**Kick-off: blind-mate coolant connector for rack servers**

Data-centre customers want to pull a liquid-cooled server from a running rack without touching a hose. We will make a two-part quick connector: a plug on the server, a socket on the rack manifold. They must join and part as the server slides. Each server takes two pairs, and we plan 100,000 pairs a year.

**It must fit**
- Server port: SAE J1926 dash 8, 3/4-16 UNF, stud 11.1 mm.
- Manifold port: SAE J1926 dash 10, 7/8-14 UNF, stud 12.7 mm.
- Other makers' UQD06 halves: plug nose 14.3 mm, socket bore 14.36 to 14.38 mm, and 13.2 ± 0.2 mm of travel from valve contact to full depth.
- A 32 mm circle around each pair, and 80 mm overall, studs included.

**It must do**
- Accept 1 mm of misalignment in any direction. Both ports are rigid.
- Couple with 70 N or less, unpressurised. The server's levers hold it at depth; tell the chassis team what force they must carry.
- Shut both halves on parting and leave no more than a film of liquid. There are live boards below.
- Pass 6 l/min of water or 25% propylene glycol, with Cv 1.55 or better, as the standard asks.
- Work at 16 bar and survive 48 bar, so that it also suits PN16 building loops.
- Last ten years at coolant temperatures up to 65 °C, in loops with copper cold plates and stainless manifolds. Shipping goes down to -15 °C.

**Cost:** 24 dollars a pair from the factory, tested.

**Means:** we have bar lathes, machining centres, grinding, presses, injection moulding, a brazing furnace, assembly cells and leak testing. Approved suppliers cover castings, forgings, springs, seals, fasteners, plating, sheet metal and plastics stock.

The designer's answer:

## What the server does to the connector

Nobody sees the halves meet, and both ports are rigid, so the connector must find its own alignment. Three load cases follow.

- **Mated at 16 bar:** pressure on the 14.3 mm nose gives 160.6 mm² × 1.6 MPa = 257 N. The springs add 53 N, so the chassis must hold about 310 N a pair, 620 N a server.
- **Parted at 16 bar:** the closed centre of each half, 9.3 mm across, carries 67.9 mm² × 1.6 MPa = 109 N.
- **Off line by 1 mm:** a side force at the nose tip must shift the nose without jamming it.

## Choices that set the layout

| Question | Chosen | Loses | Why |
|---|---|---|---|
| Shut-off | Valves flush with the ends | Valves set back in a mouth | A 9.3 mm mouth 3.8 mm deep holds 0.26 ml in each half, which drips |
| Opening | Fixed stem in the socket pushes the plug's poppet | Two sprung poppets pushing each other | Their share of the 13.2 mm would depend on spring balance |
| Misalignment | Nose slides sideways on a flange | Nose tilts in a ball joint | 1 mm over 31 mm is 1.8°; 0.07 mm of play over 7.5 mm of straight socket bore allows 0.5° |
| Stem retention | Bought circlip | Threaded ring | The ring needs another turned part and an internal thread; the cost aim decides |
| Metal | 316 stainless | Aluminium; plated brass | Aluminium corrodes beside copper; plating wears where the nose slides |

## Flush faces that shut in the right order

In the socket, a sprung sleeve slides over the fixed stem. In the plug, a sprung poppet closes the nose. The nose pushes the sleeve back while the stem pushes the poppet back.

Sleeve and nose are both 14.3 mm outside and 9.3 mm inside, so the rear bore ring and the stem's ring pass from one to the other. Each edge has a 15° lead-in, 1 mm long, blended at R3.

On withdrawal, the sleeve takes up the rear bore ring 1.5 mm before it is shut. Both valve rings are on their lands 1 mm before shut. Only at the shut position does the nose's full diameter reach the middle of the front ring, so both valves seal first.

Metal cones stop the valves and the rings do the sealing. Both valve heads are alike, so one ring size and one groove serve both, which helps the cost.

## One millimetre sideways

The nose flange is 22.6 mm in a 24.9 mm cavity: 1.15 mm each way to the wall. The cover's hole gives 1.25 mm, so the thin nose should not become the stop.

A 16 × 2.5 mm O-ring in the back of the flange slides on the cavity floor. It is squeezed 18%, and 24% with the flange fully back. The diameters then build outwards: 21 mm over the ring, 0.8 mm rim, 1.15 mm float and 1.45 mm wall make 27.8 mm, inside the 32 mm circle.

There is no centring spring. It would add cost and keep a side load on the mated seals. Friction leaves the nose where it was, so the funnel must catch it from the opposite stop: 1.15 + 1.0 = 2.15 mm. The 19.5 mm mouth catches the 13.8 mm tip up to 2.9 mm off.

## Keeping the flange from jamming

The funnel pushes about 31 mm ahead of the flange and cocks it. The reactions sit 18.6 mm apart, on the edges of the thrust washer and the spring seat. Centred, the flange jams when friction exceeds 18.6 / (2 × 31) = 0.30; starting from the stop, where the washer overhangs the cover's face, at about 0.28. Dry steel can pass that, so the flange runs between two pieces of carbon-filled PTFE. I estimate 40 N to shift it, to be tested.

At 16 bar with the plug parted, pressure inside the 21 mm ring pushes the nose onto the washer with 554 N, about 3.4 MPa when centred. At 48 bar that is 10 MPa. The washer's creep, which loosens the face seal, has still to be worked out for both.

## Springs between a leak and 70 N

| Spring | Rate | Shut | Mated | Estimated ring drag |
|---|---|---|---|---|
| Sleeve, 1.15 mm wire | 0.96 N/mm | 21.5 N | 34 N | 12 N |
| Poppet, 0.85 mm wire | 0.56 N/mm | 11 N | 18 N | 5 N |

Each spring closes its valve with about twice the drag. Together they push back 53 N, and the bore rings add an estimated 14 N on the way in.

Both springs sit inside the skirts that guide their valves. Placed clear of the skirts and of the spring seat's pocket, they would add 8.0 and 7.9 mm and take the pair from 71.5 to 87 mm, past the 80 mm limit.

## Getting 6 l/min through

The narrowest ring is round the valve O-rings: a 12.6 mm bore less 9.75 mm leaves 50 mm², so 6 l/min runs at 2 m/s. The poppet has six 3.6 mm holes (61 mm²). The stem flange has five 4.2 mm holes (69 mm²), partly covered by the spring's end coil and the circlip's lugs.

## Pieces and processes

At 100,000 a year, castings would still need every sealing face machined, so the 316 pieces are turned from bar.

| Piece | Material | Process and what it asks |
|---|---|---|
| Socket body | 316 | Turned in two chuckings, flats milled; stud and running bores cut together |
| Plug housing | 316 | Turned, flats milled; floor and end face in one chucking |
| Nose | 316 | Turned; both seal diameters finished from the tip |
| Sleeve | 316 | Turned; face, seal diameters and skirt together |
| Stem | 316 | Turned, then drilled; head and flange before the slim shank |
| Poppet | 316 | Turned; slanted holes drilled in an indexing jig |
| Cover | 316 | Turned; sliding face and seating shoulder together, slots milled |
| Thrust washer | Carbon-filled PTFE | Turned and parted off from tube |
| Spring seat | Carbon-filled PTFE | Turned from rod, sliding side faced |
| Springs | Stainless spring steel | Coiled, ends ground, stress relieved, set |

The 316 pieces are passivated. Bought parts are the circlip (DIN 472, 17 mm bore) and seven EPDM O-rings: two in the socket bore, two on the valves, one on the flange and two at the ports. EPDM suits water and glycol.

## Assembly

1. Grease the seals, nose and funnel. Fit the two bore rings in the socket body.
2. Load sleeve, spring and stem with its ring from the rear. Compress them and fit the circlip.
3. Load poppet with its ring, spring and spring seat into the nose from behind.
4. Add the face ring and thrust washer, and press the nose into the housing.
5. Screw the cover down at 8 N·m with thread locker. Its head seats on the housing's end, so turned lengths set the seal squeeze, not torque.
6. Fit the port rings. Leak-test each half shut, then the pair mated, centred and offset.

## Check against the brief

| Target | Verdict |
|---|---|
| Ports and UQD06 sizes | Met: both studs to standard, nose 14.3, bore 14.37, travel 13.2 mm |
| 32 mm circle, 80 mm long | Met: 27.8 and 71.5 mm |
| 1 mm float | Room met: 1.15 mm to the stop; free sliding to be tested |
| 70 N to couple | To be tested: estimated 67 N in line; off line, 40 N of side force at 0.1 friction could add 4 N and miss |
| Force for the chassis team | Given: about 310 N a pair, 620 N a server at 16 bar; 824 N a pair if mated at 48 bar |
| Film only, both halves shut | Order of closing met by geometry; residue to be tested |
| Cv 1.55 | To be tested: estimated 1.65 |
| 16 bar working, 48 bar survived | To be tested; the 0.85 mm nose wall sees 4.8 × 12.6 / 1.7 = 36 MPa at 48 bar, the flange's 0.8 mm rim 4.8 × 21 / 1.6 = 63 MPa |
| Ten years, 65 °C, -15 °C | To be tested for seal set and washer creep; ship drained, as 25% glycol freezes near -10 °C |
| 24 dollars | Not costed; parts, assembly and leak test are to be priced |

**Weak spots still open**
- In line, the coupling force has 3 N in hand. Springs 6% strong would use it up, and 10% is a usual tolerance: the rings' drag must be cut and the springs softened to suit.
- The flow margin is also thin. Add up the losses of every passage before release.
- The 1.1 mm webs between the stem's holes carry its whole pressure load and are its weakest section at 48 bar. Calculate their bending first; a thicker flange would relieve it.
- Floor, cover, washer, flange and seat must each hold 0.02 mm along the axis to keep the face seal's squeeze and the end play.
- Nose and funnel are bare stainless on stainless and rely on grease against galling. The nose needs a hardened surface, not yet specified.
- The washer's 15.2 mm hole is slightly under the 15.3 mm across the nose's root radius. Off centre, its edge can ride up and take end play; it needs a chamfer there, which isn't in the model yet.

design.py (build123d, millimetres) builds the pieces and their assembly, and ends with product, the parts list, where each made piece names the folder of its shop programs. Its other words: bodies: what moves as one, the first standing still; joins: how the copies of a body hold; joints: a tree, each at 0 in the pose drawn; holds_by: the pair that keeps a setting, or hand, or load; stops: copies that meet at the end of a range; followers: pushed along until they touch; springs: their two ends; order: each copy with the way it comes from, and how far; show: about six seconds of the product at work; stands: false if it is held, hung or bolted down; mounted: what a wall, door or bench holds; comes_out: pulls right out; slack: loose by nature, but captive; part_of: the larger machine; yearly: how many are made in a year; spec: the ratings, loads, sizes and flows of such a product; tools: tool points with their payload.

FILE: design.py
"""Blind-mate liquid cooling quick disconnect, UQDB size 06: plug and socket, mated."""
import math

from build123d import *


BREAK = 0.2  # edge break
PLAY = 0.1  # of a valve or a ring in its bore, on the diameter
END_PLAY = 0.15  # of the nose's flange and the stem's flange

# Coupling face to UQD06
NOSE_D = 14.3
SOCKET_BORE = 14.37
STROKE = 13.2  # of both valves
RATED_FLOAT = 1  # of the nose, each way
FLOAT = RATED_FLOAT + 0.15  # to its stop, with room for tolerance and run-out
OVERRUN = 0.5  # past the mated depth, until the mouth meets the cover

# Port studs to SAE J1926 / ISO 11926: 3/4-16 UNF-2A on the plug, 7/8-14 UNF-2A on the socket; their O-rings are stretched on the necks
PLUG_THREAD, PLUG_PITCH, PLUG_STUD = 19.05, 25.4 / 16, 11.1
PLUG_NECK_D, PLUG_NECK_W = 16.8, 2.4
PLUG_RING = 16.36, 2.21  # O-ring -908: bore, cord
SOCKET_THREAD, SOCKET_PITCH, SOCKET_STUD = 25.4 * 7 / 8, 25.4 / 14, 12.7
SOCKET_NECK_D, SOCKET_NECK_W = 19.6, 2.7
SOCKET_RING = 19.18, 2.46  # O-ring -910: bore, cord
THREAD_ALLOWANCE = 0.08  # outside threads are cut so much under their basic size, for classes 2A and 6g

# Inner seals: EPDM, 70 Shore A, fitted with silicone grease, which also goes on the nose and in the funnel
CORD, GROOVE_W, GROOVE_EDGE = 1.5, 2, 0.15
BORE_RING, VALVE_RING = 14, 6.5  # bores of the sliding O-rings
BORE_GROOVE_D, HEAD_GROOVE_D = 16.9, 6.75  # 13% squeeze; a valve's ring is stretched by 4%, so that the flow leaves it seated
LEAD_L, LEAD_ANGLE = 1, 15  # lead-ins of nose and sleeve, inside and out, where the rings cross from one to the other
CONE_ANGLE, BLEND_R = 30, 3  # funnel and valve cones; these and the lead-ins blend into their seal diameters, so a ring meets under 20 degrees

# Plug housing, from the end of its stud
HOUSING_D, HOUSING_L, HOUSING_BORE = 27.8, 24.6, 12
HOUSING_CHAMFER, HOUSING_RIM = 0.5, 0.3
HOUSING_AF, HOUSING_FLATS_AT = 27, 19.3
THROAT_D, THROAT_AT, DRILL_POINT = 9.5, 11, 140  # the bore narrows, so that the floor bears the spring seat at full float
FLOOR_AT, CAVITY_TO = 13.9, 18.9  # the cavity is undercut, and the cover's thread runs out into it
COVER_THREAD, COVER_PITCH = 24, 1  # M24 x 1

# Float: the nose's flange slides between PTFE on both sides, and touches no steel but its stop
# Floor, cover, washer, flange and seat are each held to 0.02 along the axis: the squeeze stays within 12 and 24%, the end play over 0.05
FLANGE_D, FLANGE_T = 22.6, 3.5
WASHER_D, WASHER_HOLE, WASHER_T = 22.4, 15.2, 0.8
FACE_RING = 16, 2.5  # O-ring: bore, cord
FACE_GLAND, FACE_GROOVE_W = 2.05, 3.1  # 18% squeeze with the flange forward on its washer
FLANGE_GAP = 0.3  # from the floor: twice the end play, so that a cocked flange still clears the seal's track
RECESS_D, RECESS_DEPTH = FACE_RING[0] + 2 * FACE_RING[1], FACE_GLAND - FLANGE_GAP
CAVITY_D = FLANGE_D + 2 * FLOAT
COVER_AT = FLOOR_AT + FLANGE_GAP + FLANGE_T + WASHER_T

# Cover, from its sliding face; its head seats on the end of the housing at 8 N m
COVER_HOLE, THREAD_CHAMFER, RELIEF_W = 16.8, 0.7, 1.6
BOSS_D, BOSS_RIM, BOSS_L, BOSS_TOP_D = 25.6, 0.5, 1.9, 22
SLOT_W, SLOT_DEPTH = 3, 1.2  # for a peg spanner
BOSS_AT = HOUSING_L - COVER_AT
COVER_L = BOSS_AT + BOSS_L

# Nose, from its tip
NOSE_L, NOSE_BORE, TIP_R, ROOT_R = 34.5, 12.6, 0.5, 0.5

# Valve heads, alike on poppet and stem, from their flat faces
VALVE_BORE, HEAD_L, HEAD_LAND = 9.3, 3.8, 1
HEAD_D = VALVE_BORE - PLAY

# Poppet, from its flat face: a skirt round the spring guides it over 7 mm
POPPET_L, POPPET_BORE, POPPET_FLOOR_AT = 14.2, 9, 6.2
POPPET_SEAT_AT, POPPET_SKIRT_BORE = 8.3, 10.9
POPPET_HOLES, POPPET_HOLE_D, POPPET_HOLE_DEPTH = 6, 3.6, 3.3
POPPET_D = NOSE_BORE - PLAY

# Spring seat, from the floor on which it slides: it backs the flange, and is the inner wall of the face seal's groove
SEAT_L, SEAT_HOLE, SEAT_FLOOR_T = 3.2, 8.5, 1.2
SEAT_D, SEAT_T = RECESS_D - 2 * FACE_GROOVE_W, FACE_GLAND - END_PLAY

# Socket body, from its mouth
SOCKET_L, SOCKET_D = 44.5, 25.7
MOUTH_D, MOUTH_L, LIP_L, LIP_ANGLE = 22.7, 7.4, 2, 15
WAIST_D, WAIST_AT, WAIST_R = 19.8, 13.2, 1
SHOULDER_AT, BEVEL_L, BEVEL_ANGLE, SOCKET_RIM = 19.9, 1.3, 30, 0.3
SOCKET_AF, SOCKET_FLATS_TO, SOCKET_TURN = 25, 26.6, -6
FUNNEL_D = 19.5
VALVE_AT = 8.5  # flat face of the shut valve: the nose meets it as it fills the outer bore ring, so that little air is shut in
BORE_LAND = 1.5  # between the bore rings: the closing sleeve takes up the inner one before the stem's ring
SLEEVE_STOP_AT, CHAMBER_D = 12.8, 16.3
BORE_GROOVES_AT = VALVE_AT - GROOVE_W, VALVE_AT + BORE_LAND

# Sleeve and stem, from their flat faces: a skirt round the spring guides the sleeve over 8 mm
SLEEVE_L, SLEEVE_SEAT_AT, SLEEVE_SKIRT_BORE = 13.5, 5.5, 14.5
SLEEVE_PLAY = 0.2  # lets the coolant ahead of the skirt pass as the sleeve shuts
SHANK_D, SHANK_ANGLE, STEM_FLANGE_T = 4, 30, 1.2
HUB_D, HUB_ANGLE = 11.4, 45  # a cone stiffens the flange between its holes and centres the spring
STEM_HOLES, STEM_HOLE_D, STEM_PCD = 5, 4.2, 9  # the spring's end coil and the circlip's lugs cover part of them

# Circlip to DIN 472: bore, groove, lug, back, plier hole, gap
SOCKET_CLIP = dict(bore=17, groove=17.8, lug=3.9, back=2.1, hole=1.7, gap=4.4)
CLIP_T, CLIP_SLOT, CLIP_EDGE = 1, 1.1, 1.2

# Springs, with ground ends: each shuts its valve with about twice the drag of its rings, and the pair couples under 70 N
SLEEVE_SPRING = dict(wire=1.15, outer=14, active_coils=7.5, free_length=49.5)  # 22 N shut against 12 N of drag, 34 N mated
POPPET_SPRING = dict(wire=0.85, outer=10.5, active_coils=9, free_length=44.7)  # 11 N shut against 5 N of drag, 18 N mated


def run(d0, d1, angle):
    """Length of a cone between two diameters."""
    return abs(d1 - d0) / 2 / math.tan(math.radians(angle))


def rise(length, angle):
    """Change of diameter along a cone."""
    return 2 * length * math.tan(math.radians(angle))


SOCKET_CLIP_AT = SOCKET_L - CLIP_EDGE - CLIP_T
STEM_FLANGE_AT = SOCKET_CLIP_AT - STEM_FLANGE_T
STEM_L = SOCKET_CLIP_AT - VALVE_AT
POPPET_CONE_L = run(HEAD_D, POPPET_D, CONE_ANGLE)
SLEEVE_SPRING_L = STEM_FLANGE_AT - VALVE_AT - STROKE - SLEEVE_SEAT_AT
POPPET_SPRING_L = NOSE_L + FLANGE_GAP - SEAT_FLOOR_T - STROKE - POPPET_SEAT_AT


def stud(thread, neck_d, neck_w, length):
    """Outline of a threaded stud from its end to its shoulder: chamfer, thread, chamfer, neck."""
    chamfer_l = run(neck_d, thread, 45)
    return [(neck_d, 0), (thread, chamfer_l), (thread, length - neck_w - chamfer_l), (neck_d, length - neck_w), (neck_d, length)]


def skirt(hole, bore, seat_at, end):
    """Outline of the pocket in which a spring sits: seat, wall, lead-in."""
    return [(hole, seat_at), (bore, seat_at), (bore, end - BREAK), (bore + 2 * BREAK, end)]


# Turned outlines: (diameter, z) or (diameter, z, corner radius), with z rising
PLUG_STUD_LINE = stud(PLUG_THREAD, PLUG_NECK_D, PLUG_NECK_W, PLUG_STUD)
HOUSING_LINE = [(HOUSING_D - 2 * HOUSING_CHAMFER, PLUG_STUD), (HOUSING_D, PLUG_STUD + HOUSING_CHAMFER),
                (HOUSING_D, HOUSING_L - HOUSING_RIM), (HOUSING_D - 2 * HOUSING_RIM, HOUSING_L)]
THROAT_LINE = [(HOUSING_BORE, 0), (HOUSING_BORE, THROAT_AT), (THROAT_D, THROAT_AT + run(THROAT_D, HOUSING_BORE, DRILL_POINT / 2))]
CAVITY_LINE = [(THROAT_D, FLOOR_AT - BREAK), (THROAT_D + 2 * BREAK, FLOOR_AT), (CAVITY_D, FLOOR_AT),
               (CAVITY_D, CAVITY_TO), (COVER_THREAD, CAVITY_TO), (COVER_THREAD, HOUSING_L)]

COVER_STUD_LINE = stud(COVER_THREAD, COVER_THREAD - 2 * THREAD_CHAMFER, RELIEF_W, BOSS_AT)
BOSS_LINE = [(BOSS_D, BOSS_AT), (BOSS_D, BOSS_AT + BOSS_RIM), (BOSS_TOP_D, COVER_L)]
COVER_HOLE_LINE = [(COVER_HOLE + 2 * BREAK, 0), (COVER_HOLE, BREAK), (COVER_HOLE, COVER_L - BREAK), (COVER_HOLE + 2 * BREAK, COVER_L)]

HEAD_LINE = [(HEAD_D - 2 * BREAK, 0), (HEAD_D, BREAK), (HEAD_D, HEAD_L)]
TIP_LINE = [(NOSE_D - rise(LEAD_L, LEAD_ANGLE), 0, TIP_R), (NOSE_D, LEAD_L, BLEND_R)]
VALVE_MOUTH_LINE = [(VALVE_BORE + rise(LEAD_L, LEAD_ANGLE), 0), (VALVE_BORE, LEAD_L, BLEND_R)]

NOSE_LINE = [*TIP_LINE, (NOSE_D, NOSE_L - FLANGE_T, ROOT_R), (FLANGE_D - 2 * BREAK, NOSE_L - FLANGE_T),
             (FLANGE_D, NOSE_L - FLANGE_T + BREAK), (FLANGE_D, NOSE_L - BREAK), (FLANGE_D - 2 * BREAK, NOSE_L)]
NOSE_CONE_AT = HEAD_L + run(HEAD_D, VALVE_BORE, CONE_ANGLE)
RECESS_AT = NOSE_L - RECESS_DEPTH
NOSE_BORE_LINE = [(VALVE_BORE, NOSE_CONE_AT, BLEND_R), (NOSE_BORE, NOSE_CONE_AT + run(VALVE_BORE, NOSE_BORE, CONE_ANGLE)),
                  (NOSE_BORE, RECESS_AT - BREAK), (NOSE_BORE + 2 * BREAK, RECESS_AT), (RECESS_D, RECESS_AT),
                  (RECESS_D, NOSE_L - GROOVE_EDGE), (RECESS_D + 2 * GROOVE_EDGE, NOSE_L)]

POPPET_LINE = [*HEAD_LINE, (POPPET_D, HEAD_L + POPPET_CONE_L), (POPPET_D, POPPET_L - BREAK), (POPPET_D - 2 * BREAK, POPPET_L)]
POPPET_DRILL_LINE = [(0, POPPET_FLOOR_AT - run(0, POPPET_BORE, DRILL_POINT / 2)), (POPPET_BORE, POPPET_FLOOR_AT)]
POPPET_SKIRT_LINE = skirt(POPPET_BORE, POPPET_SKIRT_BORE, POPPET_SEAT_AT, POPPET_L)
POPPET_HOLE_AT = (HEAD_D + POPPET_D) / 4, HEAD_L + POPPET_CONE_L / 2  # radius and z of the middle of the cone

SEAT_LINE = [(SEAT_D, 0), (SEAT_D, SEAT_T), (POPPET_D, SEAT_T), (POPPET_D, SEAT_L - BREAK), (POPPET_D - 2 * BREAK, SEAT_L)]
SEAT_SKIRT_LINE = skirt(SEAT_HOLE, POPPET_SKIRT_BORE, SEAT_FLOOR_T, SEAT_L)

MOUTH_LINE = [(MOUTH_D - rise(LIP_L, LIP_ANGLE), 0), (MOUTH_D, LIP_L), (MOUTH_D, MOUTH_L), (WAIST_D, WAIST_AT), (WAIST_D, SHOULDER_AT, WAIST_R),
              (SOCKET_D - rise(BEVEL_L, BEVEL_ANGLE), SHOULDER_AT), (SOCKET_D, SHOULDER_AT + BEVEL_L)]
SOCKET_RIM_LINE = [(SOCKET_D, SOCKET_L - SOCKET_STUD - SOCKET_RIM), (SOCKET_D - 2 * SOCKET_RIM, SOCKET_L - SOCKET_STUD)]
SOCKET_STUD_LINE = [(d, SOCKET_L - z) for d, z in reversed(stud(SOCKET_THREAD, SOCKET_NECK_D, SOCKET_NECK_W, SOCKET_STUD))]
FUNNEL_LINE = [(FUNNEL_D, 0), (SOCKET_BORE, run(FUNNEL_D, SOCKET_BORE, CONE_ANGLE), BLEND_R)]
CHAMBER_LINE = [(SOCKET_BORE, SLEEVE_STOP_AT), (CHAMBER_D, SLEEVE_STOP_AT + run(SOCKET_BORE, CHAMBER_D, 45)),
                (CHAMBER_D, STEM_FLANGE_AT - END_PLAY), (SOCKET_CLIP["bore"], STEM_FLANGE_AT - END_PLAY),
                (SOCKET_CLIP["bore"], SOCKET_L - BREAK), (SOCKET_CLIP["bore"] + 2 * BREAK, SOCKET_L)]

SLEEVE_D = CHAMBER_D - SLEEVE_PLAY
SLEEVE_CONE_AT = SLEEVE_STOP_AT - VALVE_AT - run(NOSE_D, SOCKET_BORE, 45)
SLEEVE_LINE = [*TIP_LINE, (NOSE_D, SLEEVE_CONE_AT), (SLEEVE_D, SLEEVE_CONE_AT + run(NOSE_D, SLEEVE_D, 45)),
               (SLEEVE_D, SLEEVE_L - BREAK), (SLEEVE_D - 2 * BREAK, SLEEVE_L)]
SLEEVE_BORE_LINE = [(VALVE_BORE, HEAD_L, BLEND_R),
                    *skirt(VALVE_BORE + rise(SLEEVE_SEAT_AT - HEAD_L, CONE_ANGLE), SLEEVE_SKIRT_BORE, SLEEVE_SEAT_AT, SLEEVE_L)]

STEM_D = SOCKET_CLIP["bore"] - PLAY  # a slip fit, so that the head centres itself in sleeve and nose
SHANK_TO = STEM_L - STEM_FLANGE_T
SHANK_LINE = [(SHANK_D, HEAD_L + run(HEAD_D, SHANK_D, SHANK_ANGLE)), (SHANK_D, SHANK_TO - run(SHANK_D, HUB_D, HUB_ANGLE), ROOT_R)]
STEM_FLANGE_LINE = [(HUB_D, SHANK_TO), (STEM_D - BREAK, SHANK_TO), (STEM_D, SHANK_TO + BREAK / 2), (STEM_D, STEM_L)]


def section(outline):
    """Half section between an outline and the axis, ready to revolve."""
    with BuildSketch(Plane.XZ) as half:
        Polygon((0, outline[0][1]), *[(d / 2, z) for d, z, *_ in outline if d], (0, outline[-1][1]), align=None)
        for d, z, radius in [corner for corner in outline if len(corner) == 3]:
            fillet(half.vertices().sort_by_distance((d / 2, z, 0))[0], radius)
    return half.sketch


def seal_groove(land_d, floor_d, z):
    """Section of an O-ring groove with both edges broken, ready to revolve."""
    land, floor = land_d / 2, floor_d / 2
    edge = land + math.copysign(GROOVE_EDGE, floor - land)
    with BuildSketch(Plane.XZ) as groove:
        Polygon((land, z - GROOVE_EDGE), (edge, z), (floor, z), (floor, z + GROOVE_W), (edge, z + GROOVE_W),
                (land, z + GROOVE_W + GROOVE_EDGE), align=None)
    return groove.sketch


def annulus(outer, inner, z):
    """Ring-shaped sketch at height z, for a groove, a washer or a tube."""
    with BuildSketch(Plane.XY.offset(z)) as ring:
        Circle(outer / 2)
        Circle(inner / 2, mode=Mode.SUBTRACT)
    return ring.sketch


def six_flats(across, z):
    """What is milled away round a hexagon, at height z."""
    with BuildSketch(Plane.XY.offset(z)) as waste:
        Circle(across)
        RegularPolygon(across / 2, 6, major_radius=False, rotation=30, mode=Mode.SUBTRACT)
    return waste.sketch


def make_plug_housing():
    with BuildPart() as housing:
        revolve(section(PLUG_STUD_LINE + HOUSING_LINE), Axis.Z)
        revolve(section(THROAT_LINE + CAVITY_LINE), Axis.Z, mode=Mode.SUBTRACT)
        extrude(six_flats(HOUSING_AF, HOUSING_FLATS_AT), HOUSING_L - HOUSING_FLATS_AT, mode=Mode.SUBTRACT)
    return housing.part


def make_cover():
    with BuildPart() as cover:
        revolve(section(COVER_STUD_LINE + BOSS_LINE), Axis.Z)
        revolve(section(COVER_HOLE_LINE), Axis.Z, mode=Mode.SUBTRACT)
        with BuildSketch(Plane.XY.offset(COVER_L)):
            Rectangle(BOSS_D, SLOT_W)
        extrude(amount=-SLOT_DEPTH, mode=Mode.SUBTRACT)
    return cover.part


def make_thrust_washer():
    with BuildPart() as washer:
        extrude(annulus(WASHER_D, WASHER_HOLE, 0), WASHER_T)
    return washer.part


def make_nose():
    with BuildPart() as nose:
        revolve(section(NOSE_LINE), Axis.Z)
        revolve(section(VALVE_MOUTH_LINE + NOSE_BORE_LINE), Axis.Z, mode=Mode.SUBTRACT)
    return nose.part


def make_poppet():
    radius, z = POPPET_HOLE_AT
    with BuildPart() as poppet:
        revolve(section(POPPET_LINE), Axis.Z)
        revolve(seal_groove(HEAD_D, HEAD_GROOVE_D, HEAD_LAND), Axis.Z, mode=Mode.SUBTRACT)
        revolve(section(POPPET_DRILL_LINE + POPPET_SKIRT_LINE), Axis.Z, mode=Mode.SUBTRACT)
        with PolarLocations(0, POPPET_HOLES), Locations(Location((radius, 0, z), (0, 90 + CONE_ANGLE, 0))):  # square to the cone
            Hole(POPPET_HOLE_D / 2, POPPET_HOLE_DEPTH)
    return poppet.part


def make_spring_seat():
    with BuildPart() as seat:
        revolve(section(SEAT_LINE), Axis.Z)
        revolve(section([(SEAT_HOLE, 0)] + SEAT_SKIRT_LINE), Axis.Z, mode=Mode.SUBTRACT)
    return seat.part


def make_socket_body():
    with BuildPart() as body:
        revolve(section(MOUTH_LINE + SOCKET_RIM_LINE + SOCKET_STUD_LINE), Axis.Z)
        revolve(section(FUNNEL_LINE + CHAMBER_LINE), Axis.Z, mode=Mode.SUBTRACT)
        for z in BORE_GROOVES_AT:
            revolve(seal_groove(SOCKET_BORE, BORE_GROOVE_D, z), Axis.Z, mode=Mode.SUBTRACT)
        extrude(annulus(SOCKET_CLIP["groove"], CHAMBER_D, SOCKET_L - CLIP_EDGE), -CLIP_SLOT, mode=Mode.SUBTRACT)
        extrude(six_flats(SOCKET_AF, SHOULDER_AT), SOCKET_FLATS_TO - SHOULDER_AT, mode=Mode.SUBTRACT)
    return body.part


def make_sleeve():
    with BuildPart() as sleeve:
        revolve(section(SLEEVE_LINE), Axis.Z)
        revolve(section(VALVE_MOUTH_LINE + SLEEVE_BORE_LINE), Axis.Z, mode=Mode.SUBTRACT)
    return sleeve.part


def make_stem():
    with BuildPart() as stem:
        revolve(section(HEAD_LINE + SHANK_LINE + STEM_FLANGE_LINE), Axis.Z)
        revolve(seal_groove(HEAD_D, HEAD_GROOVE_D, HEAD_LAND), Axis.Z, mode=Mode.SUBTRACT)
        with Locations((0, 0, STEM_L)), PolarLocations(STEM_PCD / 2, STEM_HOLES):
            Hole(STEM_HOLE_D / 2, STEM_L - SHANK_LINE[-1][1])
    return stem.part


def make_spring(spring, length):
    with BuildPart() as coil:
        extrude(annulus(spring["outer"], spring["outer"] - 2 * spring["wire"], 0), length)
    return coil.part


def make_sleeve_spring():
    return make_spring(SLEEVE_SPRING, SLEEVE_SPRING_L)


def make_poppet_spring():
    return make_spring(POPPET_SPRING, POPPET_SPRING_L)


def make_o_ring(bore, cord):
    with BuildPart() as ring:
        Torus((bore + cord) / 2, cord / 2)
    return ring.part


def make_circlip(bore, groove, lug, back, hole, gap):
    outer = groove / 2
    reach, across = outer - lug + hole, gap / 2 + hole  # a plier hole from the middle of the ring, and of the gap
    turn = math.asin(across / reach)
    with BuildPart() as clip:
        with BuildSketch() as flat:
            Circle(outer + back)
            with Locations((0, -0.2 * back)):
                Circle(outer - 0.8 * back, mode=Mode.SUBTRACT)  # the ring thins towards its lugs
            with Locations(Rot(Z=math.degrees(turn))), Locations((-gap / 4, -outer)):
                Rectangle(2 * hole + gap / 2, 2 * lug)
            mirror(about=Plane.YZ)
            Circle(outer, mode=Mode.INTERSECT)
            Rectangle(gap, bore + lug, align=(Align.CENTER, Align.MAX), mode=Mode.SUBTRACT)
            fillet(flat.vertices(), 0.2 * back)
            with Locations(*[(side * across, -reach * math.cos(turn)) for side in (-1, 1)]):
                Circle(hole / 2, mode=Mode.SUBTRACT)
        extrude(amount=CLIP_T)
    return clip.part


# Places along the axis, from the end of the plug's stud
AXIS_Z = HOUSING_D / 2
TIP_X = FLOOR_AT + FLANGE_GAP + NOSE_L  # nose and sleeve meet here
HEADS_X = TIP_X - STROKE  # poppet and stem meet here
MOUTH_X = HEADS_X - VALVE_AT
END_X = MOUTH_X + SOCKET_L
HEAD_RING_AT = HEAD_LAND + GROOVE_W / 2
APART = 30  # withdrawal that frees the nose from the socket


def on_axis(x):
    return [x, 0, AXIS_Z]


def at(x, way=1):
    """A piece on the axis, its own z along +x or -x."""
    return Location(on_axis(x), (0, 90 * way, 0))

if __name__ == "__main__":
    bore_ring, valve_ring = make_o_ring(BORE_RING, CORD), make_o_ring(HEAD_GROOVE_D, CORD)
    assembly = Compound(children=[
        at(MOUTH_X) * Rot(Z=SOCKET_TURN) * make_socket_body(),  # Socket body-1
        at(END_X - SOCKET_STUD + SOCKET_NECK_W / 2) * make_o_ring(SOCKET_NECK_D, SOCKET_RING[1]),  # Socket port O-ring-1
        *[at(MOUTH_X + z + GROOVE_W / 2) * bore_ring for z in BORE_GROOVES_AT],  # Bore O-ring
        at(TIP_X) * make_sleeve(),  # Sleeve-1
        at(TIP_X + SLEEVE_SEAT_AT) * make_sleeve_spring(),  # Sleeve spring-1
        at(HEADS_X) * make_stem(),  # Stem-1
        at(HEADS_X + HEAD_RING_AT) * valve_ring,  # Valve O-ring-1
        at(MOUTH_X + SOCKET_CLIP_AT) * Rot(Z=90) * make_circlip(**SOCKET_CLIP),  # Socket circlip-1
        at(0) * make_plug_housing(),  # Plug housing-1
        at(PLUG_STUD - PLUG_RING[1] / 2) * make_o_ring(PLUG_NECK_D, PLUG_RING[1]),  # Plug port O-ring-1
        at(COVER_AT) * make_cover(),  # Cover-1
        at(COVER_AT, -1) * make_thrust_washer(),  # Thrust washer-1
        at(TIP_X, -1) * make_nose(),  # Nose-1
        at(FLOOR_AT + FACE_GLAND / 2) * make_o_ring(*FACE_RING),  # Face O-ring-1
        at(HEADS_X, -1) * make_poppet(),  # Poppet-1
        at(HEADS_X - HEAD_RING_AT) * valve_ring,  # Valve O-ring-2
        at(FLOOR_AT + SEAT_FLOOR_T) * make_poppet_spring(),  # Poppet spring-1
        at(FLOOR_AT) * make_spring_seat(),  # Spring seat-1
    ])

STEEL, SPRING_WIRE = "stainless steel 316", "stainless spring steel 301"
PTFE = "PTFE"  # with 25% carbon against creep and wear
RATED_BAR = 16
PLUS_X, MINUS_X = [1, 0, 0], [-1, 0, 0]


def made(folder, material=STEEL, **more):
    return {"folder": folder, "material": material, "finish": "stainless steel", **more}


def thread(male, d, pitch, z0, z1):
    return {"male": male, "d": d, "pitch": pitch, "from": [0, 0, z0], "to": [0, 0, z1]}


def seal(bore, cord):
    return {"bought": f"ORING {bore}x{cord}", "material": "rubber EPDM", "finish": "black rubber"}


def circlip(clip):
    return {"bought": f"bore circlip DIN 472 {clip['bore']} x {CLIP_T}, groove {clip['groove']} x {CLIP_SLOT}, stainless",
            "material": "stainless spring steel 301", "finish": "stainless steel", "flexible": True}


def put(copy, way, travel):
    return {"put": [copy], "from": way, "travel": travel}


product = {
    "name": "UQDB06 blind-mate liquid cooling quick disconnect",
    "yearly": 100000,
    "pieces": {
        "Socket body": made("socket_body", threads=[thread(True, SOCKET_THREAD, SOCKET_PITCH, SOCKET_L - SOCKET_STUD + SOCKET_NECK_W, SOCKET_L)]),
        "Sleeve": made("sleeve"),
        "Stem": made("stem"),
        "Sleeve spring": made("sleeve_spring", SPRING_WIRE),
        "Plug housing": made("plug_housing", threads=[thread(True, PLUG_THREAD, PLUG_PITCH, 0, PLUG_STUD - PLUG_NECK_W),
                                                      thread(False, COVER_THREAD, COVER_PITCH, CAVITY_TO, HOUSING_L)]),
        "Cover": made("cover", threads=[thread(True, COVER_THREAD, COVER_PITCH, 0, BOSS_AT - RELIEF_W)]),
        "Thrust washer": made("thrust_washer", PTFE, finish="black plastic"),
        "Nose": made("nose"),
        "Poppet": made("poppet"),
        "Poppet spring": made("poppet_spring", SPRING_WIRE),
        "Spring seat": made("spring_seat", PTFE, finish="black plastic"),
        "Socket port O-ring": seal(*SOCKET_RING),
        "Plug port O-ring": seal(*PLUG_RING),
        "Bore O-ring": seal(BORE_RING, CORD),
        "Valve O-ring": seal(VALVE_RING, CORD),
        "Face O-ring": seal(*FACE_RING),
        "Socket circlip": circlip(SOCKET_CLIP),
    },
    "bodies": {
        "socket": ["Socket body-1"],
        "sleeve": ["Sleeve-1"],
        "nose": ["Nose-1", "Face O-ring-1", "Poppet spring-1", "Spring seat-1", "Thrust washer-1"],
        "poppet": ["Poppet-1", "Valve O-ring-2"],
        "housing": ["Plug housing-1", "Cover-1", "Plug port O-ring-1"],
    },
    "joins": [
        ["Socket circlip-1", "Socket body-1", "snap"],
        ["Cover-1", "Plug housing-1", "glue"],  # thread locker in the M24 thread, outside the wetted room
    ],
    "joints": [
        {"name": "withdraw", "type": "slide", "on": "socket", "moves": "nose", "at": on_axis(HEADS_X), "axis": MINUS_X,
         "range": [-OVERRUN, APART], "comes_out": True, "holds_by": "load"},
        {"name": "float", "type": "slide", "on": "nose", "moves": "housing", "at": on_axis(FLOOR_AT), "axis": [0, 1, 0],
         "range": [-FLOAT, FLOAT], "slack": True, "holds_by": ["Face O-ring-1", "Plug housing-1"]},
        {"name": "sleeve", "type": "slide", "on": "socket", "moves": "sleeve", "at": on_axis(TIP_X), "axis": MINUS_X, "range": [-OVERRUN, STROKE]},
        {"name": "poppet", "type": "slide", "on": "nose", "moves": "poppet", "at": on_axis(HEADS_X), "axis": PLUS_X, "range": [-OVERRUN, STROKE]},
    ],
    "stops": [
        {"joint": "withdraw", "at": -OVERRUN, "between": ["Cover-1", "Socket body-1"]},
        *[{"joint": "float", "at": side * FLOAT, "between": ["Nose-1", "Plug housing-1"]} for side in (-1, 1)],
        {"joint": "sleeve", "at": STROKE, "between": ["Sleeve-1", "Socket body-1"]},
        {"joint": "poppet", "at": STROKE, "between": ["Poppet-1", "Nose-1"]},
    ],
    "followers": [
        {"joint": "sleeve", "between": ["Sleeve-1", "Nose-1"], "toward": 1},
        {"joint": "poppet", "between": ["Poppet-1", "Stem-1"], "toward": 1},
    ],
    "springs": [
        {"copy": "Sleeve spring-1", "from": ["socket", on_axis(MOUTH_X + STEM_FLANGE_AT)], "to": ["sleeve", on_axis(TIP_X + SLEEVE_SEAT_AT)]},
        {"copy": "Poppet spring-1", "from": ["nose", on_axis(FLOOR_AT + SEAT_FLOOR_T)], "to": ["poppet", on_axis(HEADS_X - POPPET_SEAT_AT)]},
    ],
    "order": [
        {"put": ["Socket body-1"]},
        put("Bore O-ring-2", MINUS_X, 20),
        put("Bore O-ring-1", MINUS_X, 20),
        put("Sleeve-1", PLUS_X, 25),
        put("Sleeve spring-1", PLUS_X, 22),
        {"group": "stem", "steps": [{"put": ["Stem-1"]}, put("Valve O-ring-1", MINUS_X, 6)]},
        put("@stem", PLUS_X, 40),
        put("Socket circlip-1", PLUS_X, 6),
        put("Socket port O-ring-1", PLUS_X, 16),
        {"group": "poppet", "steps": [{"put": ["Poppet-1"]}, put("Valve O-ring-2", PLUS_X, 6)]},
        {"group": "nose", "steps": [
            {"put": ["Nose-1"]},
            put("@poppet", MINUS_X, 30),
            put("Poppet spring-1", MINUS_X, 20),
            put("Spring seat-1", MINUS_X, 10),
            put("Face O-ring-1", MINUS_X, 5),
            put("Thrust washer-1", PLUS_X, 35)]},
        {"group": "plug", "steps": [
            {"put": ["Plug housing-1"]},
            put("@nose", PLUS_X, 15),
            put("Cover-1", PLUS_X, 40),
            put("Plug port O-ring-1", MINUS_X, 15)]},
        put("@plug", MINUS_X, APART),
    ],
    "show": [
        {"move": {"withdraw": APART}, "seconds": 2},
        {"move": {"float": FLOAT}, "seconds": 0.5},
        {"move": {"float": -FLOAT}, "seconds": 0.7},
        {"move": {"withdraw": 0}, "seconds": 2.2},
        {"move": {"float": 0}, "seconds": 0.6},
    ],
    "stands": False,
    "mounted": ["Socket body-1"],  # in the manifold; the plug housing is screwed into the server and moves with it
    "part_of": "liquid-cooled server rack",
    "spec": {
        "size": [END_X, HOUSING_D, HOUSING_D],
        "grams": 160,
        "mates": [["Nose-1", "UQD06 plug"], ["Socket body-1", "UQD06 socket"], ["Plug housing-1", "3/4-16 UNF"], ["Socket body-1", "7/8-14 UNF"]],
        "swap": {"pull": MINUS_X, "grip": "Plug housing-1", "tools": False},  # the plug leaves with its server, by the server's handles
        "floats": {"Nose-1": RATED_FLOAT},
        "work": [{"drive": "withdraw", "by": "hand", "out": valve, "travel": STROKE} for valve in ("sleeve", "poppet")],
        "loop": {"of": "PG25", "lpm": 6, "bar": RATED_BAR},
        "flows": [{"of": "PG25", "bar": RATED_BAR, "in": on_axis(1), "out": on_axis(END_X - 0.5), "open": {"withdraw": 0}, "shut": {"withdraw": STROKE}, "bore": 7}],
        "loads": [*[{"in": copy, "bar": RATED_BAR} for copy in ("Plug housing-1", "Nose-1", "Socket body-1")],
                  {"on": "Stem-1", "newtons": round(RATED_BAR / 10 * math.pi / 4 * VALVE_BORE ** 2), "way": MINUS_X, "at": on_axis(HEADS_X)}],
    },
}
